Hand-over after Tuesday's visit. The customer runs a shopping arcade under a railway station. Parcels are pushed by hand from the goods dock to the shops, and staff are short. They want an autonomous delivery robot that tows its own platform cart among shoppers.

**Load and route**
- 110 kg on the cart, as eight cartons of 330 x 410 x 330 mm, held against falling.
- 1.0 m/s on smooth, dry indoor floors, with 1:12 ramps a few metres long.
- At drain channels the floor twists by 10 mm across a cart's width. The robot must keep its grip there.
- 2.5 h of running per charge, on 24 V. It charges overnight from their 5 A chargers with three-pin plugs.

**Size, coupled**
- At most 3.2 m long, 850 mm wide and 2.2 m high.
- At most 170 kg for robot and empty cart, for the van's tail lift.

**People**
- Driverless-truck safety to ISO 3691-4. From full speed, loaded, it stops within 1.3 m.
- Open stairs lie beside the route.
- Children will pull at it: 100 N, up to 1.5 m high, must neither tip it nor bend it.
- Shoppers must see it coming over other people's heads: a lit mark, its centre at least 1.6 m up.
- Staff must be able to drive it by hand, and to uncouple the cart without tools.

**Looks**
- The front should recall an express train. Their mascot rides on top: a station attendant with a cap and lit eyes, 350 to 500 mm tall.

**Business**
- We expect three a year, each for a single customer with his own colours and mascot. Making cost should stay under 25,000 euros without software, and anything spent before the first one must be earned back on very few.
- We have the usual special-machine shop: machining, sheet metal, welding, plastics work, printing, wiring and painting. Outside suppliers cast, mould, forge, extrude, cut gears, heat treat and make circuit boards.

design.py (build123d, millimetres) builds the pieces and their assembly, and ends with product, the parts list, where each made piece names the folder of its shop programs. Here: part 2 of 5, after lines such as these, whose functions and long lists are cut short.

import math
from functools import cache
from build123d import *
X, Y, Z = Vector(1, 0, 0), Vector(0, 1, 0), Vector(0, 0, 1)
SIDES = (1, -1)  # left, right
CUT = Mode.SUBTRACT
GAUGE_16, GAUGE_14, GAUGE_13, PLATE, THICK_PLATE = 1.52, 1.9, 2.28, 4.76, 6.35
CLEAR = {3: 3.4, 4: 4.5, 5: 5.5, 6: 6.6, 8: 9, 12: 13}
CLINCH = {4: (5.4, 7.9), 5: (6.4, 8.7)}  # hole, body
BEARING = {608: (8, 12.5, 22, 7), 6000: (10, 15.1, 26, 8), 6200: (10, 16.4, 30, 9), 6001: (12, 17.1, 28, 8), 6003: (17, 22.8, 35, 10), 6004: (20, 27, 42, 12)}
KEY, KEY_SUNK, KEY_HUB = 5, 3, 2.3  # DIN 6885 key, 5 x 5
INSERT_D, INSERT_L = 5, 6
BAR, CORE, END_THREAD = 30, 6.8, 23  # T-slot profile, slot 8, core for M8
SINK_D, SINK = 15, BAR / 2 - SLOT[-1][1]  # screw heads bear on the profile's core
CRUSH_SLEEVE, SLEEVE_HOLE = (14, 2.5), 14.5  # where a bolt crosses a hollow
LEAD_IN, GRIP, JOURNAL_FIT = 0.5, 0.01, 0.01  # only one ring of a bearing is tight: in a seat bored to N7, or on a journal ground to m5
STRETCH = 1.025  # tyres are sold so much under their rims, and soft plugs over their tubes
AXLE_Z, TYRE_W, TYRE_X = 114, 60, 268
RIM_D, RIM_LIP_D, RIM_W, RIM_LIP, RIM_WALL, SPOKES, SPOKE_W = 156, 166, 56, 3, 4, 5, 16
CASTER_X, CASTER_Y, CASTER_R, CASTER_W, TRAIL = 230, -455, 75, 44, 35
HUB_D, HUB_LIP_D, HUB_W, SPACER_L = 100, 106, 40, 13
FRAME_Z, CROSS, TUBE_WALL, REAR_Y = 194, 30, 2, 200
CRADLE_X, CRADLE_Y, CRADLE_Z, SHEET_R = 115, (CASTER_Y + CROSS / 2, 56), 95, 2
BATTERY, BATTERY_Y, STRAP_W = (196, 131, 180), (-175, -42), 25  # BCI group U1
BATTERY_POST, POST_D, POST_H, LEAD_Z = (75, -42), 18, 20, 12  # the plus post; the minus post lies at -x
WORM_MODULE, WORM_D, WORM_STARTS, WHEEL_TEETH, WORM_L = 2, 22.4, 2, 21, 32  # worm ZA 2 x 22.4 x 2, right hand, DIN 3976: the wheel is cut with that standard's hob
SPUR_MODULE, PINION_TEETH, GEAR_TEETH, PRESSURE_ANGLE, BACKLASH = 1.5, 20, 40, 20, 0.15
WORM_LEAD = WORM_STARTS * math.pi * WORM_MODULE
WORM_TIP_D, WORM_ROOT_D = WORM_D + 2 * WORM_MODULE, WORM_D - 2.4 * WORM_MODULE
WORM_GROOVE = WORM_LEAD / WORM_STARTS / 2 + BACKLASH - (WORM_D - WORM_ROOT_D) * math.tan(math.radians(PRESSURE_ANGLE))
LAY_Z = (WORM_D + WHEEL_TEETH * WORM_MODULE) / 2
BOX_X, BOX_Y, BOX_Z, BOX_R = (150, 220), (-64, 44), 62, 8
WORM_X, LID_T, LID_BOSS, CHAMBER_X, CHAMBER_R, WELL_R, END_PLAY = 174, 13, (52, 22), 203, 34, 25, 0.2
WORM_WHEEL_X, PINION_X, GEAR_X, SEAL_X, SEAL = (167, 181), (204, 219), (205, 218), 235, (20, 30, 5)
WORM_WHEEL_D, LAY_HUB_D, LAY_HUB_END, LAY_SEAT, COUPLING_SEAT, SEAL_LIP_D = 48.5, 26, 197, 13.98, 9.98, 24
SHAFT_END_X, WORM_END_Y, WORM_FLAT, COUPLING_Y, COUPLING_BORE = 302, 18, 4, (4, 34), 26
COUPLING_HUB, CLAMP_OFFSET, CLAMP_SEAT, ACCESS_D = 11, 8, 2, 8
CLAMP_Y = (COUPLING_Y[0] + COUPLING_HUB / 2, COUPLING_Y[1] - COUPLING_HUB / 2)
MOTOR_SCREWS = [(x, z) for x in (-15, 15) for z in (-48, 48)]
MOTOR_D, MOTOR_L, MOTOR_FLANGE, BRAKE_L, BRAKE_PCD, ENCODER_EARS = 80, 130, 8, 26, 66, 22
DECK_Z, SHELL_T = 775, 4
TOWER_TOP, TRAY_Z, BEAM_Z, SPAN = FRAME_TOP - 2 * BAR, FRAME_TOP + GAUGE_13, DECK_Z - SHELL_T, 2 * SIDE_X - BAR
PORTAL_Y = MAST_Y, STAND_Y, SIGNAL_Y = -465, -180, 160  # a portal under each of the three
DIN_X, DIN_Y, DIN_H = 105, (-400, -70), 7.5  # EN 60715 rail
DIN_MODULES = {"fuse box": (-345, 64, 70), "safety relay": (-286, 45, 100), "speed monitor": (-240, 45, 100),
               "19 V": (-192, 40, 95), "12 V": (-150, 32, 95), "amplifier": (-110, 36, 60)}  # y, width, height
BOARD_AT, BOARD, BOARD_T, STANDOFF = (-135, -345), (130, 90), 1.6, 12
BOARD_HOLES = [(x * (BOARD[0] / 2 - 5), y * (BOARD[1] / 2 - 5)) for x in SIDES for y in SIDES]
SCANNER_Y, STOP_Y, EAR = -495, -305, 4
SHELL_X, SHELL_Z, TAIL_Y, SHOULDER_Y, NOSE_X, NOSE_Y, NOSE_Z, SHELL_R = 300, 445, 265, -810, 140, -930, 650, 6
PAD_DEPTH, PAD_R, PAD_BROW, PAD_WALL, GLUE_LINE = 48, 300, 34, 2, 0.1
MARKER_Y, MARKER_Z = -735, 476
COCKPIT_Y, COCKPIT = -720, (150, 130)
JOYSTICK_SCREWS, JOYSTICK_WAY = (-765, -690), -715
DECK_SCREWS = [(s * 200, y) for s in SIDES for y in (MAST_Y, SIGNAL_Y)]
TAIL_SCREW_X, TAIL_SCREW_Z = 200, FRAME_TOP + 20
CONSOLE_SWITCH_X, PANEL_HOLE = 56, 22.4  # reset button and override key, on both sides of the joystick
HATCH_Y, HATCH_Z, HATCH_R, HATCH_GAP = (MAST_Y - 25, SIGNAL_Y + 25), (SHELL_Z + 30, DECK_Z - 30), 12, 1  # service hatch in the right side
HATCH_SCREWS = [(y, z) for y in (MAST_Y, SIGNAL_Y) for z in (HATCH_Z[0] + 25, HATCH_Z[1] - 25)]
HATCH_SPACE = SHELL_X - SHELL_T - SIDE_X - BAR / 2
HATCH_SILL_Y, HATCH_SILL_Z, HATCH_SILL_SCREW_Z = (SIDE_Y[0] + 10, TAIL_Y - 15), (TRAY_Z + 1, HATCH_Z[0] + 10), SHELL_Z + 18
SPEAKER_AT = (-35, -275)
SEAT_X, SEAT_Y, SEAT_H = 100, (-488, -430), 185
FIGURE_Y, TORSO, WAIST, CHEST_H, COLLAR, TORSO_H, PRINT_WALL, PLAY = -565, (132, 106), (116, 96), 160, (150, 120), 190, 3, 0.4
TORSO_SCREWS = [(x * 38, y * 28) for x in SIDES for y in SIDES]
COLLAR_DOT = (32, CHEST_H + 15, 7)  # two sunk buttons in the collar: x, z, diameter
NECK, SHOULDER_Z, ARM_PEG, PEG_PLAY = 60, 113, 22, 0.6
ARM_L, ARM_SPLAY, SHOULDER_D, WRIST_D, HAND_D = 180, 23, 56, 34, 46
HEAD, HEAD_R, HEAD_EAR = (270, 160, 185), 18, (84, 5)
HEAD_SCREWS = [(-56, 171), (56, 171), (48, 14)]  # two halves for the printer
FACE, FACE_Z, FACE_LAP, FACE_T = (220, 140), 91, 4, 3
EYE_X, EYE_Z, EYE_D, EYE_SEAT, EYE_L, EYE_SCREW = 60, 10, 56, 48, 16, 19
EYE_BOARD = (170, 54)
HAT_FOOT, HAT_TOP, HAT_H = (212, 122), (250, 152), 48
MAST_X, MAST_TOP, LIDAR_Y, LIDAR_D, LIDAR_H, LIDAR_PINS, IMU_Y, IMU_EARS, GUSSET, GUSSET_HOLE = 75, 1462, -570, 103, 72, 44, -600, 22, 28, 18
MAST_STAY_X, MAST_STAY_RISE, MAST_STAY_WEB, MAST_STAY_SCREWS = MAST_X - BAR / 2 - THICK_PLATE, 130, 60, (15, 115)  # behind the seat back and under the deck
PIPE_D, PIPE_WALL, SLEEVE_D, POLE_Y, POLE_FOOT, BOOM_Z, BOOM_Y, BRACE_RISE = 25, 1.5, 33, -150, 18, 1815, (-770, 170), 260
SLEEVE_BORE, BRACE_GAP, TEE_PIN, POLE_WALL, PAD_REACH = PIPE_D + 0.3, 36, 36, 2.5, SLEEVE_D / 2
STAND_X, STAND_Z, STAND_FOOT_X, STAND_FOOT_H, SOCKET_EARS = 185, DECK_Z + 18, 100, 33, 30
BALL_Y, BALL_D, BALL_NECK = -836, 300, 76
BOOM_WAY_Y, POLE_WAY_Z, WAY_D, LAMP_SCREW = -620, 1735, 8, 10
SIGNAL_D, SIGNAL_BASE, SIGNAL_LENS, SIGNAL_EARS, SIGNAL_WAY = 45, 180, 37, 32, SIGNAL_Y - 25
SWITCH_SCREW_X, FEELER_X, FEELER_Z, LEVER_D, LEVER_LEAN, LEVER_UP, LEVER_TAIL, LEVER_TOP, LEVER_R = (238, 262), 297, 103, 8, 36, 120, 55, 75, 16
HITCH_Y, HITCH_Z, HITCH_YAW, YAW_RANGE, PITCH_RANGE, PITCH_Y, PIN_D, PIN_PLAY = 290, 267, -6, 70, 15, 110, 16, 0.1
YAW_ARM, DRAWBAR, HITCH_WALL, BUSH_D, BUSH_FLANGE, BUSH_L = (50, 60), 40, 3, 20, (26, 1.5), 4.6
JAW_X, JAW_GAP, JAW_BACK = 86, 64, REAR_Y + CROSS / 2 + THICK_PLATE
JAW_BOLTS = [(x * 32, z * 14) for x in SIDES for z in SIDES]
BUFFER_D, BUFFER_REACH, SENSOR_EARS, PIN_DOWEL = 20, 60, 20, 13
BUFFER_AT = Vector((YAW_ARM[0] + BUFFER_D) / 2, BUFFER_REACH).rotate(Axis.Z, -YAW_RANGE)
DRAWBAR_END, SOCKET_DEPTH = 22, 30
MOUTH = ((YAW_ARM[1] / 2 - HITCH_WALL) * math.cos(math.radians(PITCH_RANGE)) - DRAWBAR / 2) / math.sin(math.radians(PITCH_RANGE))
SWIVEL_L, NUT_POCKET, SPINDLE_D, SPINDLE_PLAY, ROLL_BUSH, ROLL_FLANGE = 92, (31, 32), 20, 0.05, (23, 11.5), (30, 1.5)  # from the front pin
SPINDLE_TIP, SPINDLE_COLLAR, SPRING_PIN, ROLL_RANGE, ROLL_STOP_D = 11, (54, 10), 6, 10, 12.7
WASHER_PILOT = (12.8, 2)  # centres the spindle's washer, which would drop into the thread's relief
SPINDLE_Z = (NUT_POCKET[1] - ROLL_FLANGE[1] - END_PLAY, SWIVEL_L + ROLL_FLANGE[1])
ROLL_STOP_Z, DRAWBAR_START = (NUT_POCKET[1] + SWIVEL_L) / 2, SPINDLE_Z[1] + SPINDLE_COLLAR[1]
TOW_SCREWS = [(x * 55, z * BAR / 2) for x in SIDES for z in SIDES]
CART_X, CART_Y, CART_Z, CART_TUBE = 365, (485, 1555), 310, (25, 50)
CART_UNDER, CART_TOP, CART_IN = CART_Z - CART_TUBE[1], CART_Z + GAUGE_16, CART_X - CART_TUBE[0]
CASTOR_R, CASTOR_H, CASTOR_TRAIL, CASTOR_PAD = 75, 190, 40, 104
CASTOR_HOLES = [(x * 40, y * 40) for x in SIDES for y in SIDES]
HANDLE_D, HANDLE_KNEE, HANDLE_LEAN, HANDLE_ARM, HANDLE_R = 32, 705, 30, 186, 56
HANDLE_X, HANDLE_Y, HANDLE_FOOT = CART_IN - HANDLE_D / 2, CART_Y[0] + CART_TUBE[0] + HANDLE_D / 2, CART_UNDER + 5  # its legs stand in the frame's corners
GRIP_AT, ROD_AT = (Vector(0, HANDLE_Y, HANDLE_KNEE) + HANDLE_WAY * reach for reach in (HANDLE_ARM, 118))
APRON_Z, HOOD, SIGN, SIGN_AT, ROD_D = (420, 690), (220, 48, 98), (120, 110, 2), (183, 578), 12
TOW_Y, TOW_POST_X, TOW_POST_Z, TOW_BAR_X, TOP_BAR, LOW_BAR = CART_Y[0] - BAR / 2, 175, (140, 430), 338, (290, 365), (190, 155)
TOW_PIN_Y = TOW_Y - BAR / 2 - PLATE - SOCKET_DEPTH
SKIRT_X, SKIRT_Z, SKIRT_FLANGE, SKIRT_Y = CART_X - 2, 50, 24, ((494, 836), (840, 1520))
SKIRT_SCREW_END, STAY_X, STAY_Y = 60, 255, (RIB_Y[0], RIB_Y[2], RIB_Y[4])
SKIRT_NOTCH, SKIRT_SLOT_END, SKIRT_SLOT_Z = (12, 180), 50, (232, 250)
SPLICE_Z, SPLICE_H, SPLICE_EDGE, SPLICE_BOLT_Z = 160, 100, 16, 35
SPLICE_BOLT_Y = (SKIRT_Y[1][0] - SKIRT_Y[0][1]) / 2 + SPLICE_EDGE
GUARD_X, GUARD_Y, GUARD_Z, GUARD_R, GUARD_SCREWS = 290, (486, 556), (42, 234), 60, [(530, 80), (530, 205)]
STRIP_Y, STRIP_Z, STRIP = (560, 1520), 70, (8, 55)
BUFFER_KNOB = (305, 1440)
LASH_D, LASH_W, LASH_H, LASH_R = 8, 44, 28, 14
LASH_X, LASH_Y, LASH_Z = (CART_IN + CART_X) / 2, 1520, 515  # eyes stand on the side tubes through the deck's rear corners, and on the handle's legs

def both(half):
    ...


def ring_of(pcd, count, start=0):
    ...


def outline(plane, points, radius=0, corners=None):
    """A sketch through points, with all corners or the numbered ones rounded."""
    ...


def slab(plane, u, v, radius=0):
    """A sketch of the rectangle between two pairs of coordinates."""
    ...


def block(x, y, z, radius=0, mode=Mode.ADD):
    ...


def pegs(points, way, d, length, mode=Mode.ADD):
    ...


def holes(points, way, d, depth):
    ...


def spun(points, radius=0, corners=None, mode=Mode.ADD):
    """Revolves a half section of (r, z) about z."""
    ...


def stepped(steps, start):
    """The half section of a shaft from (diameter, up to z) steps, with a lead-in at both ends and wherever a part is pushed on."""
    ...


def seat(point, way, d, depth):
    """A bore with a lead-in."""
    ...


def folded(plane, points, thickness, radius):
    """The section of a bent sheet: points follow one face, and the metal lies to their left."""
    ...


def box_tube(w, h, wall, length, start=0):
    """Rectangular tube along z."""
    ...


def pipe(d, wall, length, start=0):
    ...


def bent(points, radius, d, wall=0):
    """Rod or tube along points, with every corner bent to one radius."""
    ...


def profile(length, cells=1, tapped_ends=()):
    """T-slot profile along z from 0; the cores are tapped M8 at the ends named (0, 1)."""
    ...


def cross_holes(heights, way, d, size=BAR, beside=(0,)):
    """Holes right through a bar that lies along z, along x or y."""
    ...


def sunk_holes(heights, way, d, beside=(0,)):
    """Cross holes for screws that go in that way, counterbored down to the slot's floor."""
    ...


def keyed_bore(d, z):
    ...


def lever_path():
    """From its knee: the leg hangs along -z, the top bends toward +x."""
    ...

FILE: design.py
def make_feeler_lever():
    with BuildPart() as lever:
        bent(lever_path(), LEVER_R, LEVER_D)
    return lever.part


# ---- Shell: ABS sheet, bent hot, bonded, filled and painted

CHEEK_WAY = Vector(NOSE_X - SHELL_X, NOSE_Y - SHOULDER_Y).normalized()
CHEEK_OUT = Z.cross(CHEEK_WAY)
SHOULDER_BEND = CHEEK_WAY.get_angle(-Y)
CHEEK_TOP = Vector(SHELL_X, SHOULDER_Y, DECK_Z) + CHEEK_WAY * (SHELL_R + SHELL_T) * math.tan(math.radians(SHOULDER_BEND / 2)) - CHEEK_OUT * SHELL_T
CHEEK_TIP = Vector(NOSE_X, NOSE_Y, NOSE_Z) - CHEEK_WAY * (SHELL_R + SHELL_T) * math.tan(math.radians(45 - SHOULDER_BEND / 2)) - CHEEK_OUT * SHELL_T


def make_shell_wall():
    half = [(-SHELL_X, TAIL_Y), (-SHELL_X, SHOULDER_Y), (-NOSE_X, NOSE_Y)]
    run = (CHEEK_TIP - CHEEK_TOP).dot(CHEEK_WAY)
    with BuildPart() as wall:
        extrude(folded(Plane.XY.offset(SHELL_Z), half + [(-x, y) for x, y in reversed(half)], SHELL_T, SHELL_R), DECK_Z - SHELL_Z)
        cheek = Plane(CHEEK_TOP, x_dir=CHEEK_WAY, z_dir=-CHEEK_OUT)
        slope = extrude(outline(cheek, [(0, 0), (run, NOSE_Z - DECK_Z), (run, 0)]), 2 * SHELL_T, both=True, mode=CUT)
        mirror(slope, Plane.YZ, mode=CUT)
        block(both(CHEEK_TIP.X + 2 * SHELL_T), (NOSE_Y, CHEEK_TIP.Y + SHELL_T), (NOSE_Z + 8, DECK_Z), mode=CUT)
        tip = CHEEK_TIP - CHEEK_OUT
        corner = [(tip.X, tip.Y), tuple(tip + CHEEK_OUT * 3 * SHELL_T)[:2]]
        extrude(outline(Plane.XY.offset(NOSE_Z), corner + [(-x, y) for x, y in reversed(corner)]), DECK_Z - NOSE_Z, mode=CUT)
        holes([(-SHELL_X, MARKER_Y, MARKER_Z)], X, CLEAR[12], 2 * SHELL_X)
        extrude(slab(Plane.YZ.offset(-SHELL_X), HATCH_Y, HATCH_Z, HATCH_R), SHELL_T, mode=CUT)
        holes([(-SHELL_X, y, HATCH_SILL_SCREW_Z) for y in PORTAL_Y], X, 8, SHELL_T)
    return wall.part


def make_hatch_sill():
    """Doubles the wall under the hatch, where it props the nose, and bears on all three portal posts; x and y are the robot's y and z."""
    with BuildPart() as sill:
        block(HATCH_SILL_Y, HATCH_SILL_Z, (0, HATCH_SPACE), 3)
        holes([(y, HATCH_SILL_SCREW_Z, 0) for y in PORTAL_Y], Z, 8, HATCH_SPACE)
    return sill.part


def make_service_hatch():
    """x and y are the robot's y and z."""
    with BuildPart() as hatch:
        block(*[(low + HATCH_GAP, high - HATCH_GAP) for low, high in (HATCH_Y, HATCH_Z)], (0, SHELL_T), HATCH_R - HATCH_GAP)
        holes([(*p, 0) for p in HATCH_SCREWS], Z, 8, SHELL_T)
    return hatch.part


def make_shell_deck():
    """From the top face, over the drive axle."""
    drop = CHEEK_TIP - CHEEK_TOP
    down = Vector(0, drop.Y, drop.Z)
    fold = (SHELL_R + SHELL_T) * math.tan(math.radians(down.get_angle(-Y) / 2))
    bonnet = Plane((0, CHEEK_TOP.Y, 0), x_dir=X, z_dir=down.cross(X))
    edge = CHEEK_TOP.X - 0.2 + drop.X * fold / down.length
    with BuildPart() as deck:
        extrude(folded(Plane.YZ, [(TAIL_Y, 0), (CHEEK_TOP.Y, 0), (CHEEK_TIP.Y, NOSE_Z - DECK_Z)], SHELL_T, SHELL_R), SHELL_X - SHELL_T, both=True)
        for s in SIDES:
            block((s * edge, s * SHELL_X), (NOSE_Y, CHEEK_TOP.Y + fold + 2), (NOSE_Z - DECK_Z - SHELL_T, 0), mode=CUT)
            extrude(outline(bonnet, [(s * edge, -fold), (s * (CHEEK_TIP.X - 0.2), -down.length), (s * edge, -down.length)]), 2 * SHELL_T, both=True, mode=CUT)
            block((s * (MAST_STAY_X - 5), s * (MAST_X + BAR / 2 + 1)), (MAST_Y - BAR / 2 - 1, MAST_Y + BAR / 2 + 14), (-SHELL_T, 0), 2, CUT)
            block((s * (MAST_STAY_X - 2), s * (MAST_STAY_X + THICK_PLATE + 2)), (MAST_Y, MAST_Y + BAR / 2 + MAST_STAY_WEB + 4), (-SHELL_T, 0), 2, CUT)  # for the stay
        block(both(COCKPIT[0] / 2), (COCKPIT_Y - COCKPIT[1] / 2, COCKPIT_Y + COCKPIT[1] / 2), (-SHELL_T, 0), 40, CUT)
        holes(deck_bolts(), -Z, 8, SHELL_T)  # wide, for the sheet to grow
        holes([(x, FIGURE_Y + y, 0) for x, y in TORSO_SCREWS], -Z, CLEAR[4], SHELL_T)
        holes([(0, FIGURE_Y, 0), (0, SIGNAL_WAY, 0), (*SPEAKER_AT, 0)], -Z, 14, SHELL_T)
        holes([(0, POLE_Y, 0)], -Z, PIPE_D + 2, SHELL_T)
    return deck.part


def deck_bolts():
    return [*DECK_SCREWS, *[(x, STAND_Y) for x in both(STAND_FOOT_X)], *[(x, SIGNAL_Y) for x in both(SIGNAL_EARS)]]


def make_tail_panel():
    with BuildPart() as panel:
        with BuildSketch():
            add(slab(Plane.XY, both(SHELL_X - SHELL_T), (0, BEAM_Z - SHELL_Z)))
            with Locations(*[(x, TAIL_SCREW_Z - SHELL_Z) for x in both(TAIL_SCREW_X)]):
                Circle(CLEAR[5] / 2, mode=CUT)
            with Locations((0, 220)), GridLocations(150, 18, 3, 5):  # vents
                SlotOverall(110, 7, mode=CUT)
        extrude(amount=SHELL_T)
    return panel.part


def make_console_plate():
    """Carries the joystick, reset button and override key, and doubles the deck under the character."""
    with BuildPart() as plate:
        block(both(COCKPIT[0] / 2 + 15), (COCKPIT_Y - COCKPIT[1] / 2 - 15, MAST_Y - BAR / 2 - 4), (0, SHELL_T), 12)
        holes([(0, y, 0) for y in JOYSTICK_SCREWS], Z, CLEAR[4], SHELL_T)
        holes([(x, FIGURE_Y + y, 0) for x, y in TORSO_SCREWS], Z, CLEAR[4], SHELL_T)
        holes([(0, JOYSTICK_WAY, 0), (0, FIGURE_Y, 0)], Z, 14, SHELL_T)
        holes([(x, COCKPIT_Y, 0) for x in both(CONSOLE_SWITCH_X)], Z, PANEL_HOLE, SHELL_T)
    return plate.part


def make_seat_back():
    """Hides the mast's foot behind the character."""
    with BuildPart() as seat_back:
        extrude(folded(Plane.XY, [(-SEAT_X, SEAT_Y[1]), (-SEAT_X, SEAT_Y[0]), (SEAT_X, SEAT_Y[0]), (SEAT_X, SEAT_Y[1])], SHELL_T, SHELL_R), SEAT_H)
    return seat_back.part


def pad_body(inset, skirt=0):
    """The nose pad, which stands toward +z from the middle of its lower edge."""
    w, h, draft = NOSE_X - 3 - inset, NOSE_Z - SHELL_Z - 1, math.tan(math.radians(4))
    brow = PAD_BROW / PAD_DEPTH
    with BuildPart() as body:
        loft([slab(Plane.XY.offset(z), both(w - z * draft), (inset + z * draft, h - inset * math.hypot(1, brow) - z * brow), 14 - inset) for z in (-skirt, PAD_DEPTH + 2)], ruled=True)
        pegs([(0, -10, PAD_DEPTH - PAD_R)], Y, 2 * (PAD_R - inset), h + 30, Mode.INTERSECT)
        fillet(body.faces().sort_by(Axis.Z)[-1].edges(), 9 - inset)
    return body.part


def make_nose_pad():
    with BuildPart() as pad:
        add(pad_body(0))
        add(pad_body(PAD_WALL, 1), mode=CUT)
    return pad.part


# ---- Character: sintered nylon, painted


def square_neck(z, way):
    """A hollow neck whose flange the head's halves close on."""
    wall = PRINT_WALL + PLAY
    block(both(NECK / 2), both(NECK / 2), (z, z + way * wall))
    block(both(NECK / 2 + 8), both(NECK / 2 + 8), (z + way * wall, z + way * (wall + PRINT_WALL)))
    block(both(NECK / 2 - PRINT_WALL), both(NECK / 2 - PRINT_WALL), (z - way * 2 * PRINT_WALL, z + way * (wall + PRINT_WALL)), mode=CUT)


def make_torso():
    rows = [(0, WAIST, 32), (30, WAIST, 32), (70, TORSO, 28), (CHEST_H, TORSO, 28)]
    with BuildPart() as torso:
        for t, mode in ((0, Mode.ADD), (PRINT_WALL, CUT)):
            loft([slab(Plane.XY.offset(z + t), both(w / 2 - t), both(d / 2 - t), r - t) for z, (w, d), r in rows], ruled=True, mode=mode)
            with BuildPart(mode=mode) as collar:
                block(both(COLLAR[0] / 2 - t), both(COLLAR[1] / 2 - t), (CHEST_H + t, TORSO_H - t), 30 - t)
                fillet(collar.edges().group_by(Axis.Z)[0], 8 - t)
        square_neck(TORSO_H, 1)
        holes([(x, -COLLAR[1] / 2, COLLAR_DOT[1]) for x in both(COLLAR_DOT[0])], Y, COLLAR_DOT[2], 1.2)
        pegs([(*p, 0) for p in TORSO_SCREWS], Z, 11, 12)
        holes([(*p, 0) for p in TORSO_SCREWS], Z, INSERT_D, 10)
        holes([(0, 0, 0)], Z, 50, PRINT_WALL)
        for s in SIDES:
            block((s * (TORSO[0] / 2 - 14), s * TORSO[0] / 2), both(ARM_PEG / 2 + 4), (SHOULDER_Z - ARM_PEG / 2 - 4, SHOULDER_Z + ARM_PEG / 2 + 4))
        block(both(TORSO[0] / 2), both((ARM_PEG + PEG_PLAY) / 2), [SHOULDER_Z + z for z in both((ARM_PEG + PEG_PLAY) / 2)], mode=CUT)
    return torso.part


def make_character_arm():
    """From the face that lies on the torso's side."""
    shoulder, way = X * 21, (-Y).rotate(Axis.Z, ARM_SPLAY)
    with BuildPart() as arm:
        for t, mode in ((0, Mode.ADD), (PRINT_WALL, CUT)):
            with BuildPart(mode=mode):
                with BuildSketch(Plane(shoulder, x_dir=way, z_dir=Z)):
                    with BuildLine():
                        r, wrist, hand = SHOULDER_D / 2 - t, WRIST_D / 2 - t, HAND_D / 2 - t
                        cuff = ARM_L - math.sqrt(hand**2 - wrist**2)
                        RadiusArc((-r, 0), (0, r), r)
                        Polyline((0, r), (ARM_L * 0.4, r - 2), (cuff, wrist))
                        ThreePointArc((cuff, wrist), (ARM_L, hand), (ARM_L + hand, 0))
                        Line((ARM_L + hand, 0), (-r, 0))
                    make_face()
                revolve(axis=Axis(shoulder, way))
                split(bisect_by=Plane.YZ.offset(t))
        block((-13, 1), both(ARM_PEG / 2), both(ARM_PEG / 2))
        holes([(-13, 0, 0)], X, 14, 20)
    return arm.part


def head_half(side):
    """One half of the head, from the middle of its underside."""
    w, d, h = HEAD
    front, window = PRINT_WALL - d / 2, (FACE_Z - FACE[1] / 2, FACE_Z + FACE[1] / 2)
    with BuildPart() as half:
        for t, mode in ((0, Mode.ADD), (PRINT_WALL, CUT)):
            with BuildPart(mode=mode) as box:
                block(both(w / 2 - t), both(d / 2 - t), (t, h - t))
                fillet(box.edges(), HEAD_R - t)
        for t, mode in ((0, Mode.ADD), (PRINT_WALL, CUT)):
            pegs([(side * (w / 2 - 1 - 2 * t), 0, FACE_Z)], X * side, HEAD_EAR[0] - 2 * t, HEAD_EAR[1] + 1 + t, mode)
        # frame with the groove for the face panel
        lap = FACE_LAP + PLAY
        extrude(slab(Plane.XZ.offset(-front + 1), both(FACE[0] / 2 + lap + 2.5), (window[0] - lap - 2.5, window[1] + lap + 2.5), 12), -(FACE_T + PLAY + 3.5))
        extrude(slab(Plane.XZ.offset(-front), both(FACE[0] / 2 + lap), (window[0] - lap, window[1] + lap), 10), -(FACE_T + PLAY), mode=CUT)
        extrude(slab(Plane.XZ.offset(d / 2), both(FACE[0] / 2), window, 10), -15, mode=CUT)
        block(both(NECK / 2 + PLAY), both(NECK / 2 + PLAY), (0, h), mode=CUT)
        for y, z in HEAD_SCREWS:
            block(both(12), (y - 6, y + 6), (z - 6, h - 1) if z > h / 2 else (1, z + 6))
        split(bisect_by=Plane.YZ, keep=Keep.TOP if side > 0 else Keep.BOTTOM)
        seats = [(0, y, z) for y, z in HEAD_SCREWS]
        if side > 0:
            holes(seats, X, CLEAR[4], 12)
            holes([(12, y, z) for y, z in HEAD_SCREWS], X, 8, w / 2)
        else:
            holes(seats, -X, INSERT_D, 10)
    return half.part


def make_left_head_half():
    return head_half(1)


def make_right_head_half():
    return head_half(-1)


def make_hat():
    with BuildPart() as hat:
        for t, mode in ((0, Mode.ADD), (PRINT_WALL, CUT)):
            for z, (w, d) in ((t, HAT_FOOT), (HAT_H * 0.4, HAT_FOOT), (HAT_H * 0.7, HAT_TOP), (HAT_H * 0.8, HAT_TOP), (HAT_H - t, (HAT_TOP[0] - 44, HAT_TOP[1] - 34))):
                with BuildSketch(Plane.XY.offset(z)):
                    Ellipse(w / 2 - 2 * t, d / 2 - 2 * t)
            loft(ruled=True, mode=mode)
        square_neck(0, -1)
    return hat.part


def make_face_panel():
    with BuildPart() as panel:
        block(both(FACE[0] / 2 + FACE_LAP), both(FACE[1] / 2 + FACE_LAP), (0, FACE_T), 10)
        holes([(x, EYE_Z, 0) for x in both(EYE_X)], Z, EYE_SEAT + 0.2, FACE_T)
    return panel.part


def make_eye():
    """A lit bezel with a domed lens, from the face panel's front."""
    r, body = EYE_D / 2, EYE_SEAT / 2
    with BuildPart() as eye:
        with BuildSketch(Plane.XZ):
            with BuildLine():
                Polyline((0, 2), (14, 0), (14, -2), (body - 2.5, -2), (body - 2.5, -EYE_L), (body, -EYE_L), (body, 0), (r, 0), (r, 2), (r - 2, 3.5), (r - 7, 3.5), (r - 11, 1.5))
                RadiusArc((r - 11, 1.5), (0, 5), -43)
                Line((0, 5), (0, 2))
            make_face()
        revolve(axis=Axis.Z)
        for s in SIDES:
            block(both(4), (s * (EYE_SCREW - 4), s * (body - 1)), (-EYE_L, -1))
        holes([(0, y, -EYE_L) for y in both(EYE_SCREW)], Z, 2.3, 10)
    return eye.part


def eye_screws():
    return [(x, y) for x in both(EYE_X) for y in both(EYE_SCREW)]


def make_eye_board():
    with BuildPart() as board:
        block(both(EYE_BOARD[0] / 2), both(EYE_BOARD[1] / 2), (0, BOARD_T))
        holes([(*p, 0) for p in eye_screws()], Z, 3.2, BOARD_T)
    return board.part


def make_interface_board():
    with BuildPart() as board:
        block(both(BOARD[0] / 2), both(BOARD[1] / 2), (0, BOARD_T))
        holes([(*p, 0) for p in BOARD_HOLES], Z, 3.2, BOARD_T)
    return board.part


# ---- Steel pole and aluminium boom in milled and printed fittings

POLE_Z = (TRAY_Z + POLE_FOOT, BOOM_Z - SLEEVE_D / 2)
BRACE_L = math.hypot(BRACE_RISE, BRACE_RISE) - 2 * BRACE_GAP


def make_pole():
    with BuildPart() as pole:
        pipe(PIPE_D, POLE_WALL, POLE_Z[1] - POLE_Z[0])
        cross_holes([STAND_Z - POLE_Z[0]], Y, CLEAR[5], PIPE_D)
        cross_holes([BOOM_Z - TEE_PIN - POLE_Z[0]], X, CLEAR[5], PIPE_D)
        holes([(0, -PIPE_D / 2, POLE_WAY_Z - POLE_Z[0])], Y, WAY_D, PIPE_D / 2)
    return pole.part


def make_boom():
    with BuildPart() as boom:
        pipe(PIPE_D, PIPE_WALL, BOOM_Y[1] - BOOM_Y[0])
        cross_holes([POLE_Y - BOOM_Y[0]], X, CLEAR[5], PIPE_D)
        holes([(0, PIPE_D / 2, BOOM_WAY_Y - BOOM_Y[0])], -Y, WAY_D, PIPE_D / 2)
        holes([(0, PIPE_D / 2, LAMP_SCREW)], -Y, 3.2, PIPE_D / 2)
    return boom.part


def make_brace():
    with BuildPart() as brace:
        pipe(PIPE_D, PIPE_WALL, BRACE_L)
    return brace.part


def make_stand_tube():
    with BuildPart() as tube:
        pipe(PIPE_D, PIPE_WALL, 2 * STAND_X, -STAND_X)
        cross_holes([0], X, CLEAR[5], PIPE_D)
        cross_holes(both(STAND_FOOT_X), Y, CLEAR[6], PIPE_D)
    return tube.part


def make_stand_foot():
    with BuildPart() as foot:
        extrude(outline(Plane.YZ, [(-17, 0), (17, 0), (17, STAND_FOOT_H), (-17, STAND_FOOT_H)], 8, (2, 3)), 11, both=True)
        holes([(-11, 0, STAND_Z - DECK_Z)], X, SLEEVE_BORE, 22)
        holes([(0, 0, 0)], Z, CLEAR[6], STAND_FOOT_H)
    return foot.part


def make_pole_clamp():
    """From the pole's axis, at the height of the stand tube; milled from one block."""
    offset, low = STAND_Y - POLE_Y, DECK_Z - STAND_Z
    with BuildPart() as clamp:
        block(both(32), (offset - PAD_REACH, PAD_REACH), (low, PAD_REACH), 3)
        block(both(PAD_REACH), both(PAD_REACH), (0, low + 82))
        holes([(0, 0, low)], Z, SLEEVE_BORE, 82)
        holes([(-32, offset, 0)], X, SLEEVE_BORE, 64)
        holes([(0, offset - PAD_REACH, 0)], Y, CLEAR[5], 2 * PAD_REACH - offset)
    return clamp.part


def make_boom_tee():
    """From the crossing of pole and boom; milled from one block."""
    bolts = [(-PAD_REACH, 0, z) for z in (0, -TEE_PIN)]
    with BuildPart() as tee:
        extrude(outline(Plane.YZ, [(-24, PAD_REACH), (-24, -PAD_REACH), (-PAD_REACH, -62), (PAD_REACH, -62), (24, -PAD_REACH), (24, PAD_REACH)]), PAD_REACH, both=True)
        holes([(0, -24, 0)], Y, SLEEVE_BORE, 48)
        holes([(0, 0, -SLEEVE_D / 2)], -Z, SLEEVE_BORE, 62)
        holes(bolts, X, CLEAR[5], 2 * PAD_REACH)
    return tee.part


def make_brace_knuckle():
    """A sleeve along z with a socket at 45 degrees toward +x."""
    way = Vector(1, 0, 1).normalized()
    with BuildPart() as knuckle:
        pegs([(0, 0, -20)], Z, SLEEVE_D - 1, 66)
        pegs([(0, 0, 0)], way, SLEEVE_D - 2, BRACE_GAP + 28)
        extrude(outline(Plane.XZ, [(0, 0), (0, 46), (34, 46)]), 10, both=True)
        holes([(0, 0, -20)], Z, SLEEVE_BORE, 66)
        holes([way * BRACE_GAP], way, SLEEVE_BORE, 28)
    return knuckle.part


def make_pole_socket():
    with BuildPart() as socket:
        block(both(SOCKET_EARS + 8), both(19), (0, 4), 8)
        pegs([(0, 0, 0)], Z, SLEEVE_D + 2, POLE_FOOT + 35)
        seat((0, 0, POLE_FOOT + 35), -Z, SLEEVE_BORE, 35)
        holes([(0, 0, 0)], Z, PIPE_D - 5, POLE_FOOT)
        block(both(5), (-19, 0), (0, POLE_FOOT - 3), mode=CUT)  # way out for the lamp cable
        holes([(x, 0, 0) for x in both(SOCKET_EARS)], Z, CLEAR[4], 4)
    return socket.part


def make_ball_collar():
    """From the rim of the ball's neck, toward the pole."""
    neck, bore = BALL_NECK / 2 + 0.3, SLEEVE_BORE / 2
    with BuildPart() as collar:
        spun([(bore, -30), (bore + 3, -30), (bore + 3, 0), (neck, 0), (neck, -13), (neck + 3, -13), (neck + 3, 4), (bore, 4)])
        holes([(-neck - 3, 0, -7)], X, 3.2, 2 * neck + 6)
    return collar.part


# ---- Hitch: the drawbar is hinged at both ends and swivels about its length, so tractor and trolley each keep their wheels on the floor


def make_hitch_back():
    with BuildPart() as back:
        block(both(JAW_X), both(JAW_GAP / 2 + PLATE + 6), (0, PLATE), 5)
        holes([(*p, 0) for p in JAW_BOLTS], Z, CLEAR[8], PLATE)
    return back.part


def make_hitch_jaw():
    """From the yaw axis."""
    back, side = JAW_BACK + PLATE - HITCH_Y, JAW_X - 2
    with BuildPart() as jaw:
        extrude(outline(Plane.XY, [(-side, back), (side, back), (side, 2), (30, 28), (-30, 28), (-side, 2)], 12, (2, 3, 4, 5)), PLATE)
        holes([(0, 0, 0)], Z, BUSH_D, PLATE)
        holes([(x, BUFFER_AT.Y, 0) for x in both(BUFFER_AT.X)], Z, 8.4, PLATE)
        holes([(x, 0, 0) for x in both(SENSOR_EARS)], Z, 4, PLATE)
    return jaw.part


def make_hitch_bush():
    """Pressing closes the bore by about 0.04, which the pins' play allows for."""
    bore, body, (flange, t) = PIN_D / 2, BUSH_D / 2 + 0.03, BUSH_FLANGE
    with BuildPart() as bush:
        spun([(bore, t), (flange / 2, t), (flange / 2, 0), (body, 0), (body, LEAD_IN - BUSH_L), (body - LEAD_IN, -BUSH_L), (bore, -BUSH_L)])
    return bush.part


def make_yaw_pin():
    top = JAW_GAP / 2 + PLATE + 3
    with BuildPart() as pin:
        spun(stepped([(PIN_D - PIN_PLAY, top)], -top))
        holes([(0, 0, top)], -Z, 6.1, 3)
        cross_holes([0], X, SPRING_PIN, PIN_D)
    return pin.part


def make_yaw_arm():
    """z runs from the yaw axis to the trolley."""
    with BuildPart() as arm:
        box_tube(*YAW_ARM, HITCH_WALL, PITCH_Y + MOUTH + 24, -24)
        cross_holes([0], Y, PIN_D, YAW_ARM[1])
        cross_holes([0], X, SPRING_PIN, YAW_ARM[0])
        cross_holes([PITCH_Y], X, PIN_D, YAW_ARM[0])
        holes([(YAW_ARM[0] / 2, 0, PITCH_Y - PIN_DOWEL)], -X, 4.5, HITCH_WALL)  # keeps the coupling pin from turning
    return arm.part


def make_coupling_pin():
    with BuildPart() as pin:
        r, tip = (PIN_D - PIN_PLAY) / 2, -YAW_ARM[0] / 2 - 14
        spun([(0, tip), (r - 2, tip), (r, tip + 5), *stepped([(2 * r, YAW_ARM[0] / 2), (35, YAW_ARM[0] / 2 + 16)], tip)[3:]])
        holes([(-PIN_DOWEL, 0, YAW_ARM[0] / 2)], Z, 4, 16)
        cross_holes([-YAW_ARM[0] / 2 - 3], Y, 4.2, PIN_D)
    return pin.part


def make_swivel_head():
    """z runs from the front pin to the rear pin, here and in spindle and drawbar."""
    with BuildPart() as head:
        block(both(DRAWBAR / 2), both(DRAWBAR / 2), (-DRAWBAR_END, SWIVEL_L), 2)
        holes([(0, 0, -DRAWBAR_END)], Z, NUT_POCKET[0], DRAWBAR_END + NUT_POCKET[1])
        for z, way in ((NUT_POCKET[1], Z), (SWIVEL_L, -Z)):
            seat((0, 0, z), way, ROLL_BUSH[0], (SWIVEL_L - NUT_POCKET[1]) / 2)
        cross_holes([0], X, BUSH_D, DRAWBAR)
        cross_holes([ROLL_STOP_Z], X, ROLL_STOP_D, DRAWBAR)  # ends the swing of the spindle's pin
    return head.part


def make_roll_spindle():
    shoulder, collar = SPINDLE_Z
    with BuildPart() as spindle:
        spun(stepped([(12, shoulder - WASHER_PILOT[1] - 3), (9.4, shoulder - WASHER_PILOT[1]), (WASHER_PILOT[0], shoulder), (SPINDLE_D - SPINDLE_PLAY, collar), (SPINDLE_COLLAR[0], DRAWBAR_START),
                      (DRAWBAR - 2 * HITCH_WALL - 0.4, DRAWBAR_START + 10)], SPINDLE_TIP))
        cross_holes([ROLL_STOP_Z], X, SPRING_PIN, SPINDLE_D)
    return spindle.part


def make_drawbar():
    with BuildPart() as bar:
        box_tube(DRAWBAR, DRAWBAR, HITCH_WALL, TOW_PIN_Y - PITCH_Y + DRAWBAR_END - DRAWBAR_START, DRAWBAR_START)
        cross_holes([TOW_PIN_Y - PITCH_Y], X, BUSH_D, DRAWBAR)
    return bar.part


def make_tow_socket():
    """z runs from the rear pin to the trolley."""
    with BuildPart() as socket:
        box_tube(*YAW_ARM, HITCH_WALL, MOUTH + SOCKET_DEPTH, -MOUTH)
        cross_holes([0], X, PIN_D, YAW_ARM[0])
        holes([(YAW_ARM[0] / 2, 0, PIN_DOWEL)], -X, 4.5, HITCH_WALL)
    return socket.part


def make_tow_plate():
    with BuildPart() as plate:
        block(both(70), both(YAW_ARM[1] / 2 + 7), (0, PLATE), 6)
        holes([(*p, 0) for p in TOW_SCREWS], Z, CLEAR[6], PLATE)
    return plate.part


# ---- Trolley


def skirt_screws():
    return [y + s * SKIRT_SCREW_END for ends in SKIRT_Y for y, s in zip(ends, SIDES)]

def make_trolley_side_tube():
    """z is the trolley's y; the holes for the skirts lie in the middle of the underside, +y."""
    with BuildPart() as tube:
        box_tube(*CART_TUBE, TUBE_WALL, CART_Y[1] - CART_Y[0])
        holes([(0, CART_TUBE[1] / 2, y - CART_Y[0]) for y in skirt_screws()], -Y, 3.3, TUBE_WALL)
    return tube.part


def make_trolley_rib():
    with BuildPart() as tube:
        box_tube(*CART_TUBE, TUBE_WALL, 2 * CART_IN, -CART_IN)
    return tube.part


def make_front_rib():
    with BuildPart() as tube:
        add(make_trolley_rib())
        cross_holes(both(TOW_POST_X), X, CRUSH_SLEEVE[0], CART_TUBE[0], [HITCH_Z + BAR / 2 - CART_Z + CART_TUBE[1] / 2])
    return tube.part


def make_rib_sleeve():
    """Keeps the tow bolt from crushing the rib; its welds are dressed flush."""
    with BuildPart() as sleeve:
        pipe(*CRUSH_SLEEVE, CART_TUBE[0])
    return sleeve.part


def make_trolley_deck():
    with BuildPart() as deck:
        block(both(CART_X - 4), (CART_Y[0] + 2, CART_Y[1] - 2), (0, GAUGE_16), 4)
        holes([(x, BUFFER_KNOB[1], 0) for x in both(BUFFER_KNOB[0])], Z, CLEAR[8], GAUGE_16)
        holes([(x, HANDLE_Y, 0) for x in both(HANDLE_X)], Z, HANDLE_D + 0.4, GAUGE_16)
        holes([(x, LASH_Y + y, 0) for x in both(LASH_X) for y in both(LASH_W / 2)], Z, CLEAR[LASH_D], GAUGE_16)
    return deck.part


def make_skirt_stay():
    """Hangs under a rib and backs the skirt against knocks; x and y are the trolley's x and z."""
    out, inner, low = SKIRT_X - GAUGE_16 - 0.5, SKIRT_X - SKIRT_FLANGE - 3, SKIRT_Z + 8
    with BuildPart() as stay:
        extrude(outline(Plane.XY, [(STAY_X, CART_UNDER), (out - 20, low), (out, low), (out, CART_UNDER - 30), (inner, CART_UNDER - 10), (inner, CART_UNDER)], 4, (1, 2, 3, 4)), GAUGE_14)
    return stay.part


def make_castor_pad():
    with BuildPart() as pad:
        block(both(CASTOR_PAD / 2), both(CASTOR_PAD / 2), (0, THICK_PLATE), 8)
        holes([(*p, 0) for p in CASTOR_HOLES], Z, 6, THICK_PLATE)
        holes([(0, 0, 0)], Z, 8, THICK_PLATE)  # vents the post for welding
    return pad.part


def make_castor_post():
    with BuildPart() as post:
        box_tube(*reversed(CART_TUBE), TUBE_WALL, CART_UNDER - CASTOR_H - THICK_PLATE)
    return post.part


def lashing_path():
    return [(-LASH_W / 2, 0, 0), (-LASH_W / 2, 0, LASH_H), (LASH_W / 2, 0, LASH_H), (LASH_W / 2, 0, 0)]


def make_lashing_eye():
    with BuildPart() as eye:
        bent(lashing_path(), LASH_R, LASH_D)
    return eye.part


def handle_path():
    side = [Z * (HANDLE_FOOT - CART_TOP), Z * (HANDLE_KNEE - CART_TOP), GRIP_AT - Vector(0, HANDLE_Y, CART_TOP)]
    return [p + X * HANDLE_X for p in side] + [p - X * HANDLE_X for p in reversed(side)]


def make_trolley_handle():
    with BuildPart() as handle:
        bent(handle_path(), HANDLE_R, HANDLE_D, TUBE_WALL)
    return handle.part


def make_handle_rod():
    with BuildPart() as rod:
        pegs([(0, 0, HANDLE_D / 2 - HANDLE_X)], Z, ROD_D, 2 * HANDLE_X - HANDLE_D)
    return rod.part


def make_handle_apron():
    with BuildPart() as apron:
        block(both(HANDLE_X + 4), (0, APRON_Z[1] - APRON_Z[0]), (0, GAUGE_16), 4)
    return apron.part


def make_handle_hood():
    """From the axis of the grip."""
    w, d, h = HOOD
    out = HANDLE_D / 2 + GAUGE_16
    with BuildPart() as hood:
        extrude(folded(Plane.YZ, [(d - out, out), (-out, out), (-out, out - h), (d - out, out - h)], GAUGE_16, SHEET_R), w / 2, both=True)
    return hood.part


def make_sign_plate():
    with BuildPart() as plate:
        block(both(SIGN[0] / 2), both(SIGN[1] / 2), (0, SIGN[2]), 3)
    return plate.part


def make_tow_bar():
    with BuildPart() as bar:
        profile(2 * TOW_BAR_X, 2)
        cross_holes([TOW_BAR_X + x for x in both(TOW_POST_X)], X, CLEAR[8], beside=[BAR / 2])
    return bar.part


def tie_heights():
    return LOW_BAR[1], HITCH_Z - BAR / 2, TOP_BAR[1]


def make_tow_post():
    with BuildPart() as post:
        profile(TOW_POST_Z[1] - TOW_POST_Z[0])
        sunk_holes([z - TOW_POST_Z[0] for z in tie_heights()], Y, CLEAR[6])
        sunk_holes([HITCH_Z + BAR / 2 - TOW_POST_Z[0]], Y, CLEAR[8])
    return post.part


def tie_bar(half):
    with BuildPart() as bar:
        profile(2 * half)
    return bar.part


def make_upper_tie_bar():
    return tie_bar(TOP_BAR[0])


def make_lower_tie_bar():
    return tie_bar(LOW_BAR[0])


def skirt(ends, front=False):
    """From the middle of its upper outer edge."""
    half, low = (ends[1] - ends[0]) / 2, SKIRT_Z - CART_UNDER
    screws = [(CART_X - CART_TUBE[0] / 2 - SKIRT_X, y) for y in both(half - SKIRT_SCREW_END)]
    with BuildPart() as panel:
        extrude(folded(Plane.XZ, [(-SKIRT_FLANGE, low), (0, low), (0, 0), (-SKIRT_FLANGE, 0)], GAUGE_16, SHEET_R), half, both=True)
        holes([(*p, 0) for p in screws], -Z, CLEAR[4], GAUGE_16)
        holes([(*p, low) for p in screws], Z, 8, GAUGE_16)  # for the screwdriver
        holes([(0, y, SPLICE_Z + z - CART_UNDER) for y in both(half - SPLICE_EDGE) for z in both(SPLICE_BOLT_Z)], -X, CLEAR[5], GAUGE_16)
        if front:
            holes([(0, s * (y - sum(ends) / 2), z - CART_UNDER) for s in SIDES for y, z in GUARD_SCREWS], -X, CLEAR[5], GAUGE_16)
            block((-SKIRT_FLANGE - 5, SKIRT_NOTCH[0] - SKIRT_FLANGE), both(SKIRT_NOTCH[1] / 2), (low, low + GAUGE_16), 4, CUT)  # room for the castor to swivel
        else:
            extrude(slab(Plane.YZ, both(half - SKIRT_SLOT_END), [z - CART_UNDER for z in SKIRT_SLOT_Z], 4), -GAUGE_16, mode=CUT)
    return panel.part


def make_front_skirt():
    return skirt(SKIRT_Y[0], True)


def make_rear_skirt():
    return skirt(SKIRT_Y[1])


def skirt_plate(columns):
    """x is upright."""
    with BuildPart() as plate:
        block(both(SPLICE_H / 2), both(max(columns) + 12), (0, GAUGE_16), 4)
        holes([(z, y, 0) for y in columns for z in both(SPLICE_BOLT_Z)], Z, CLEAR[5], GAUGE_16)
    return plate.part


def make_skirt_splice():
    return skirt_plate(both(SPLICE_BOLT_Y))


def make_skirt_end_plate():
    return skirt_plate([0])


def make_left_corner_guard():
    out, (low, high) = SKIRT_X + GAUGE_16, GUARD_Z
    with BuildPart() as guard:
        extrude(folded(Plane.XY.offset(low), [(GUARD_X, GUARD_Y[0]), (out, GUARD_Y[0]), (out, GUARD_Y[1])], GAUGE_16, SHEET_R), high - low)
        fillet(guard.edges().filter_by(Axis.Y).group_by(Axis.X)[0].sort_by(Axis.Z)[0], GUARD_R)
        holes([(out, y, z) for y, z in GUARD_SCREWS], -X, CLEAR[5], GAUGE_16)
    return guard.part


def make_right_corner_guard():
    with BuildPart() as guard:
        add(make_left_corner_guard())
        mirror(about=Plane.YZ, mode=Mode.REPLACE)
    return guard.part


def make_side_guard():
    with BuildPart() as strip:
        block(both(STRIP[0] / 2), both(STRIP[1] / 2), (0, STRIP_Y[1] - STRIP_Y[0]))
    return strip.part


# ---- Bought parts


def hex_socket(top, across, depth):
    with BuildSketch(Plane.XY.offset(top)) as sketch:
        RegularPolygon(across / 2, 6, major_radius=False)
    extrude(sketch.sketch, -depth, mode=CUT)


@cache
def make_cap_screw(d, length):
    head, key = {3: (5.5, 2.5), 4: (7, 3), 5: (8.5, 4), 6: (10, 5), 8: (13, 6)}[d]
    with BuildPart() as screw:
        spun([(0, -length), (d / 2, -length), (d / 2, 0), (head / 2, 0), (head / 2, 0.9 * d), (0.45 * head, d), (0, d)])
        hex_socket(d, key, 0.55 * d)
    return screw.part


@cache
def make_button_screw(d, length):
    head, key = {4: (7.6, 2.5), 5: (9.5, 3), 6: (10.5, 4), 8: (14, 5)}[d]
    with BuildPart() as screw:
        spun([(0, -length), (d / 2, -length), (d / 2, 0), (head / 2, 0), (head / 2, 0.08 * d), (0.45 * head, 0.22 * d), (0.62 * key, 0.55 * d), (0, 0.55 * d)])
        hex_socket(0.55 * d, key, 0.33 * d)
    return screw.part


@cache
def make_set_screw(d, length):
    with BuildPart() as screw:
        spun(stepped([(d, 0)], -length))
        hex_socket(0, d / 2, 0.55 * d)
    return screw.part


@cache
def make_tapping_screw(d, length):
    with BuildPart() as screw:
        spun([(0, -length), (d / 2, 1.5 - length), (d / 2, 0), (0.95 * d, 0), (0.95 * d, 0.4 * d), (0.5 * d, 0.75 * d), (0, 0.75 * d)])
    return screw.part


@cache
def make_nut(d, thin=False):
    across, height, total = {5: (8, 4.7, 6.2), 8: (13, 6.8, 9.2), 10: (16, 8.4, 11.4), 12: (18, 10.8, 14.4)}[d]
    height = d / 2 if thin else height
    with BuildPart() as nut:
        with BuildSketch():
            RegularPolygon(across / 2, 6, major_radius=False)
        extrude(amount=height)
        spun([(0, 0), (across / 2, 0), (across * 0.6, across * 0.08), (across * 0.6, height), (0, height)], mode=Mode.INTERSECT)
        if not thin:
            spun([(0, height), (across * 0.47, height), (across * 0.4, total), (0, total)])
        holes([(0, 0, 0)], Z, d, total)
    return nut.part


@cache
def make_ring(bore, outside, height, start=0, bevel=0):
    with BuildPart() as ring:
        pegs([(0, 0, start)], Z, outside, height)
        if bore:
            holes([(0, 0, start)], Z, bore, height)
        if bevel:
            chamfer(ring.edges().filter_by(GeomType.CIRCLE), bevel)
    return ring.part


def make_inner_ring(number):
    bore, shoulder, _, width = BEARING[number]
    return make_ring(bore, shoulder, width, bevel=0.3)


def make_outer_ring(number):
    _, shoulder, outside, width = BEARING[number]
    return make_ring(shoulder + 0.4, outside, width, bevel=0.3)


@cache
def make_clinch_nut(d):
    shank, body = CLINCH[d]
    with BuildPart() as nut:
        spun([(d / 2, -0.9), (shank / 2, -0.9), (shank / 2, 0), (body / 2, 0), (body / 2, 2), (d / 2, 2)])
    return nut.part


@cache
def make_slot_nut(sprung=False):
    """From the profile's face; the slot runs along x. In an upright slot a spring ball keeps it from falling."""
    half = [(3.9, -0.4), (3.9, -2), (7.5, -2), (7.5, -5.4), (4.8, -8)]
    with BuildPart() as nut:
        extrude(outline(Plane.YZ, half + [(-y, z) for y, z in reversed(half)]), 8, both=True)
        if sprung:
            with Locations((5.5, 0, 2 - SINK)):
                Sphere(2)
        holes([(0, 0, 0)], -Z, 6, 8)
    return nut.part


@cache
def make_key(length):
    with BuildPart() as key:
        with BuildSketch(Plane.YZ):
            SlotOverall(length, KEY, rotation=90)
        extrude(amount=KEY)
    return key.part


def tyre(r, width, bed, lip, between, shoulder, grooves):
    w, inside, bed, lip = width / 2, between / 2, bed / STRETCH, lip / STRETCH
    with BuildPart() as part:
        spun([(r, -w), (r, w), (lip / 2 + 5, w), (lip / 2, w - 2), (lip / 2, inside), (bed / 2, inside), (bed / 2, -inside), (lip / 2, -inside), (lip / 2, 2 - w), (lip / 2 + 5, -w)], shoulder, (0, 1))
        for z in grooves:
            spun([(r - 2.5, z - 1.2), (r + 1, z - 1.8), (r + 1, z + 1.8), (r - 2.5, z + 1.2)], mode=CUT)
    return part.part


def make_drive_tyre():
    return tyre(AXLE_Z, TYRE_W, RIM_D, RIM_LIP_D, RIM_W - 2 * RIM_LIP, 20, (-13, -5, 5, 13))


def make_caster_tyre():
    return tyre(CASTER_R, CASTER_W, HUB_D, HUB_LIP_D, HUB_W - 6, 17, ())


def make_motor_case():
    """From its flange; x is upright, and the brush caps lie along y."""
    with BuildPart() as case:
        block(both(56), both(24), (0, MOTOR_FLANGE), 6)
        pegs([(0, 0, 0)], Z, MOTOR_D, MOTOR_L)
        pegs([(0, 0, -3)], Z, COUPLING_BORE - 0.1, 3)
        pegs([(0, -48, 108)], Y, 22, 96)
        spun([(0, 10), (36, 10), (36, 22), (28, 22), (28, 88), (36, 88), (36, MOTOR_L - 10), (0, MOTOR_L - 10)], mode=CUT)  # the step is the magnets
        for s in SIDES:
            block(both(4), (s * 14.3, s * 38), (102, 114))  # brushes
        holes([(0, 0, -3)], Z, 10.1, MOTOR_L + 3)
        holes([(z, x, 0) for x, z in MOTOR_SCREWS], Z, CLEAR[5], MOTOR_FLANGE)
        holes([(*p, MOTOR_L) for p in ring_of(BRAKE_PCD, 3)], -Z, 4, 10)
    return case.part


def make_motor_armature():
    nose = WORM_END_Y + 2 - BOX_Y[1]
    with BuildPart() as armature:
        spun(stepped([(10, 10.2), (44, 24), (54.6, 86), (44, 98), (28, 116), (14, MOTOR_L - 10.2), (10, MOTOR_L + BRAKE_L + 10)], nose))
        with Locations((0, 0, 55)), PolarLocations(27, 12):
            Box(6, 2.5, 62, mode=CUT)  # winding slots
        block((WORM_FLAT, 6), both(6), (nose, COUPLING_Y[1] + 1 - BOX_Y[1]), mode=CUT)
        block((WORM_FLAT, 6), both(6), (MOTOR_L + 1, MOTOR_L + BRAKE_L + 10), mode=CUT)
    return armature.part


def flatted_bore(length, start=0):
    with BuildSketch(Plane.XY.offset(start)) as bore:
        Circle(5)
        with Locations((WORM_FLAT + 2, 0)):
            Rectangle(4, 10, mode=CUT)
    extrude(bore.sketch, length, mode=CUT)


def make_jaw_coupling():
    """Each hub is slit across from its flat, and drawn shut by one screw."""
    length, screws = COUPLING_Y[1] - COUPLING_Y[0], [(-CLAMP_OFFSET, -CLAMP_SEAT, y - COUPLING_Y[0]) for y in CLAMP_Y]
    with BuildPart() as coupling:
        spun(stepped([(24, COUPLING_HUB), (22.5, length - COUPLING_HUB), (24, length)], 0))
        flatted_bore(length)
        for hub in ((0, COUPLING_HUB), (length - COUPLING_HUB, length)):
            block((-12, 0), both(0.5), hub, mode=CUT)
        holes(screws, -Y, 5.8, 12)
        holes(screws, Y, CLEAR[3], CLAMP_SEAT)
        holes(screws, Y, 3, 14)
    return coupling.part


def worm_wheel_gap(z):
    """What a turn of the worm, with its tip clearance, rolls out of the wheel at z from the mid plane."""
    pitch_r, tip = LAY_Z - WORM_D / 2, math.sqrt((WORM_TIP_D / 2 + 0.2 * WORM_MODULE) ** 2 - z**2)
    floor, over = LAY_Z - tip + 0.1, WORM_WHEEL_D / 2 + 0.3

    def flank(radius, side):
        angles = []
        for height in (tip - k * (over - floor + 0.1) / 200 for k in range(201)):
            half = (WORM_LEAD / WORM_STARTS - WORM_GROOVE + BACKLASH) / 2 - (math.hypot(z, height) - WORM_ROOT_D / 2) * math.tan(math.radians(PRESSURE_ANGLE))
            along = WORM_LEAD * math.atan2(z, height) / math.tau + side * half
            if LAY_Z - height < radius:
                angles += [a - (radius * math.sin(a) - along) / pitch_r for a in both(math.acos((LAY_Z - height) / radius))]
        angle = side * max(side * a for a in angles)
        return Vector(radius * math.cos(angle), radius * math.sin(angle), z)

    left, right = ([flank(floor + (over - floor) * k / 6, side) for k in range(7)] for side in SIDES)
    return Wire([Edge.make_spline(left), Edge.make_line(left[-1], right[-1]), Edge.make_spline(right[::-1]), Edge.make_line(right[0], left[0])])


def make_worm_wheel():
    """From its mid plane. The throat wraps the worm, so the teeth bear along lines: 185 MPa at rated torque, 320 at peak."""
    low, high, end = (x - WORM_X for x in (*WORM_WHEEL_X, LAY_HUB_END))
    gap = Solid.make_loft([worm_wheel_gap((high + 0.5) * k / 3) for k in range(-3, 4)])
    with BuildPart() as wheel:
        spun([(0, low), (WORM_WHEEL_D / 2, low), (WORM_WHEEL_D / 2, high), (LAY_HUB_D / 2, high), (LAY_HUB_D / 2, end), (0, end)])
        Torus(LAY_Z, WORM_D / 2 - WORM_MODULE, mode=CUT)
        with PolarLocations(0, WHEEL_TEETH, 180 / WHEEL_TEETH):
            add(gap, mode=CUT)
        keyed_bore(14, (low, end))
    return wheel.part


def make_brake_body():
    with BuildPart() as body:
        pegs([(0, 0, 0)], Z, MOTOR_D - 2, BRAKE_L)
        block(both(8), (-78, -30), (BRAKE_L - 6, BRAKE_L - 3), 6)  # hand release
        spun([(0, 0), (12, 0), (12, 3), (28, 3), (28, 8.4), (12, 8.4), (12, 14), (6, 14), (6, BRAKE_L), (0, BRAKE_L)], mode=CUT)
        holes([(*p, 0) for p in ring_of(BRAKE_PCD, 3)], Z, CLEAR[4], BRAKE_L)
        holes([(x, 0, BRAKE_L) for x in both(ENCODER_EARS)], -Z, 3, 8)
    return body.part


def make_brake_disc():
    with BuildPart() as disc:
        spun([(0, 1.5), (10, 1.5), (10, 3.2), (27, 3.2), (27, 8.2), (10, 8.2), (10, 12), (0, 12)])
        flatted_bore(12)
    return disc.part


def make_encoder_body():
    with BuildPart() as body:
        block(both(ENCODER_EARS + 5), both(6), (0, 3), 4)
        pegs([(0, 0, 0)], Z, 36, 16)
        holes([(0, 0, 0)], Z, 24, 12)
        holes([(x, 0, 0) for x in both(ENCODER_EARS)], Z, CLEAR[3], 3)
    return body.part


def make_encoder_ring():
    with BuildPart() as ring:
        pegs([(0, 0, 2)], Z, 22, 8)
        flatted_bore(10)
    return ring.part


def make_plug(bore, head, depth=10, dome=3):
    r = bore * STRETCH / 2
    with BuildPart() as plug:
        spun([(r - 3, -depth), (r, -depth), (r, 0), (head / 2, 0), (head / 2, dome), (0, dome), (0, 0), (r - 3, 0)], dome * 0.8, (4,))
    return plug.part


def make_box_plug(w, h, wall=TUBE_WALL):
    x, y = ((size / 2 - wall) * STRETCH for size in (w, h))
    with BuildPart() as plug:
        block(both(x), both(y), (-10, 0), wall)
        block(both(x - 3), both(y - 3), (-10, 0), mode=CUT)
        block(both(w / 2), both(h / 2), (0, 3), 2 * wall)
    return plug.part


def make_battery():
    w, d, h = BATTERY
    with BuildPart() as battery:
        block(both(w / 2), both(d / 2), (0, h - POST_H), 6)
        pegs([(x, BATTERY_POST[1], h - POST_H) for x in both(BATTERY_POST[0])], Z, POST_D, POST_H)
    return battery.part


def make_terminal_boot():
    """From the foot of a battery post; the lead leaves toward -y."""
    r, top = POST_D / 2 + 4, POST_H + 3
    with BuildPart() as boot:
        spun([(0, 0), (r, 0), (r, top), (0, top)], 4, (2,))
        pegs([(0, 0, LEAD_Z)], -Y, 11, 2 * r)
        holes([(0, 0, 0)], Z, POST_D / STRETCH, POST_H)
        holes([(0, 0, LEAD_Z)], -Y, 6.4, 2 * r)
    return boot.part


def make_battery_strap():
    x, top = BATTERY[0] / 2, GAUGE_14 + BATTERY[2] - POST_H
    with BuildPart() as strap:
        extrude(slab(Plane.XZ, both(x + 1.5), (-1.5, top + 1.5), 1.5), STRAP_W / 2, both=True)
        extrude(slab(Plane.XZ, both(x), (0, top)), STRAP_W / 2, both=True, mode=CUT)
    return strap.part


def make_boxed_unit(size, screws, screw=4, foot=3, fins=0):
    """A closed unit on a foot plate with fixing holes."""
    w, d, h = size
    with BuildPart() as unit:
        block(both(max(abs(x) for x, _ in screws) + screw + 1), both(min(d / 2, max(abs(y) for _, y in screws) + 8)), (0, foot), 3)
        block(both(w / 2), both(d / 2), (0, h), 4)
        holes([(*p, 0) for p in screws], Z, CLEAR[screw], foot)
        if fins:
            with Locations((0, 0, h)), GridLocations((w - 24) / (fins - 1), 1, fins, 1):
                Box(6, d, 12, mode=CUT)
    return unit.part


def make_breaker():
    """From the panel's inner face, outward."""
    with BuildPart() as breaker:
        block(both(16), both(26), (-48, 0), 3)
        pegs([(0, 0, 0)], Z, 12, 11)
        pegs([(0, 0, 0)], Z, 9, 24)  # push-pull knob
    return breaker.part


def make_charge_socket():
    with BuildPart() as socket:
        spun([(0, -28), (11, -28), (11, 0), (15, 0), (15, 3), (10, 3), (10, -14), (8, -14), (8, 1), (0, 1)])
        holes([(*p, 1) for p in ring_of(8, 3)], -Z, 2.4, 12)  # the live contacts are shrouded
    return socket.part


def make_din_rail():
    half = [(13.5, 0), (13.5, DIN_H - 1), (17.5, DIN_H - 1), (17.5, DIN_H), (12.5, DIN_H), (12.5, 1)]
    with BuildPart() as rail:
        extrude(outline(Plane.XZ.offset(-DIN_Y[1]), half + [(-x, z) for x, z in reversed(half)]), DIN_Y[1] - DIN_Y[0])
        holes([(0, DIN_Y[0] + 10, 0), (0, DIN_Y[1] - 10, 0)], Z, CLEAR[4], 1)
    return rail.part


def make_din_module(name):
    _, width, height = DIN_MODULES[name]
    with BuildPart() as module:
        extrude(outline(Plane.XZ, [(-45, 3), (45, 3), (45, height - 20), (28, height - 20), (28, height), (-28, height), (-28, height - 20), (-45, height - 20)]), width / 2, both=True)
        block(both(17), both(width / 2), (3, DIN_H), mode=CUT)  # the sprung catches reach 0.5 under the rail
        block(both(17.5), both(width / 2), (DIN_H - 1, DIN_H), mode=CUT)
    return module.part


def make_grommet(hole, sheet=GAUGE_13):
    r = hole / 2
    with BuildPart() as grommet:
        spun([(r - 2, -2), (r + 1.5, -2), (r + 1.5, 0), (r, 0), (r, sheet), (r + 3, sheet), (r + 3, sheet + 2), (r - 2, sheet + 2)])
    return grommet.part


def make_tube_bush():
    """From the tube's crest."""
    r = WAY_D * STRETCH / 2
    with BuildPart() as bush:
        spun([(r - 1.2, -4), (r, -4), (r, 0), (r + 1.5, 0), (r + 1.5, 1.2), (r - 1.2, 1.2)])
    return bush.part


def rail_box(half, depth):
    """A box on the frame rail's side, with an ear toward -x for two screws."""
    block((-half - 18, 0), both(25), (0, EAR), 3)
    block(both(half), both(25), (0, depth), 5)
    holes([(-half - 9, y, 0) for y in both(BAR / 2)], Z, CLEAR[6], EAR)


def make_side_sensor():
    with BuildPart() as sensor:
        rail_box(24, 34)
        pegs([(x, 0, 34) for x in both(11)], Z, 16, 2)
    return sensor.part


def make_stop_box():
    with BuildPart() as box:
        rail_box(28, 40)
        pegs([(0, 0, 40)], Z, 29, 5)
    return box.part


def make_stop_button():
    with BuildPart() as button:
        spun([(0, 45), (9, 45), (9, 51), (18, 53), (18, 62), (0, 64)], 4, (4,))
    return button.part
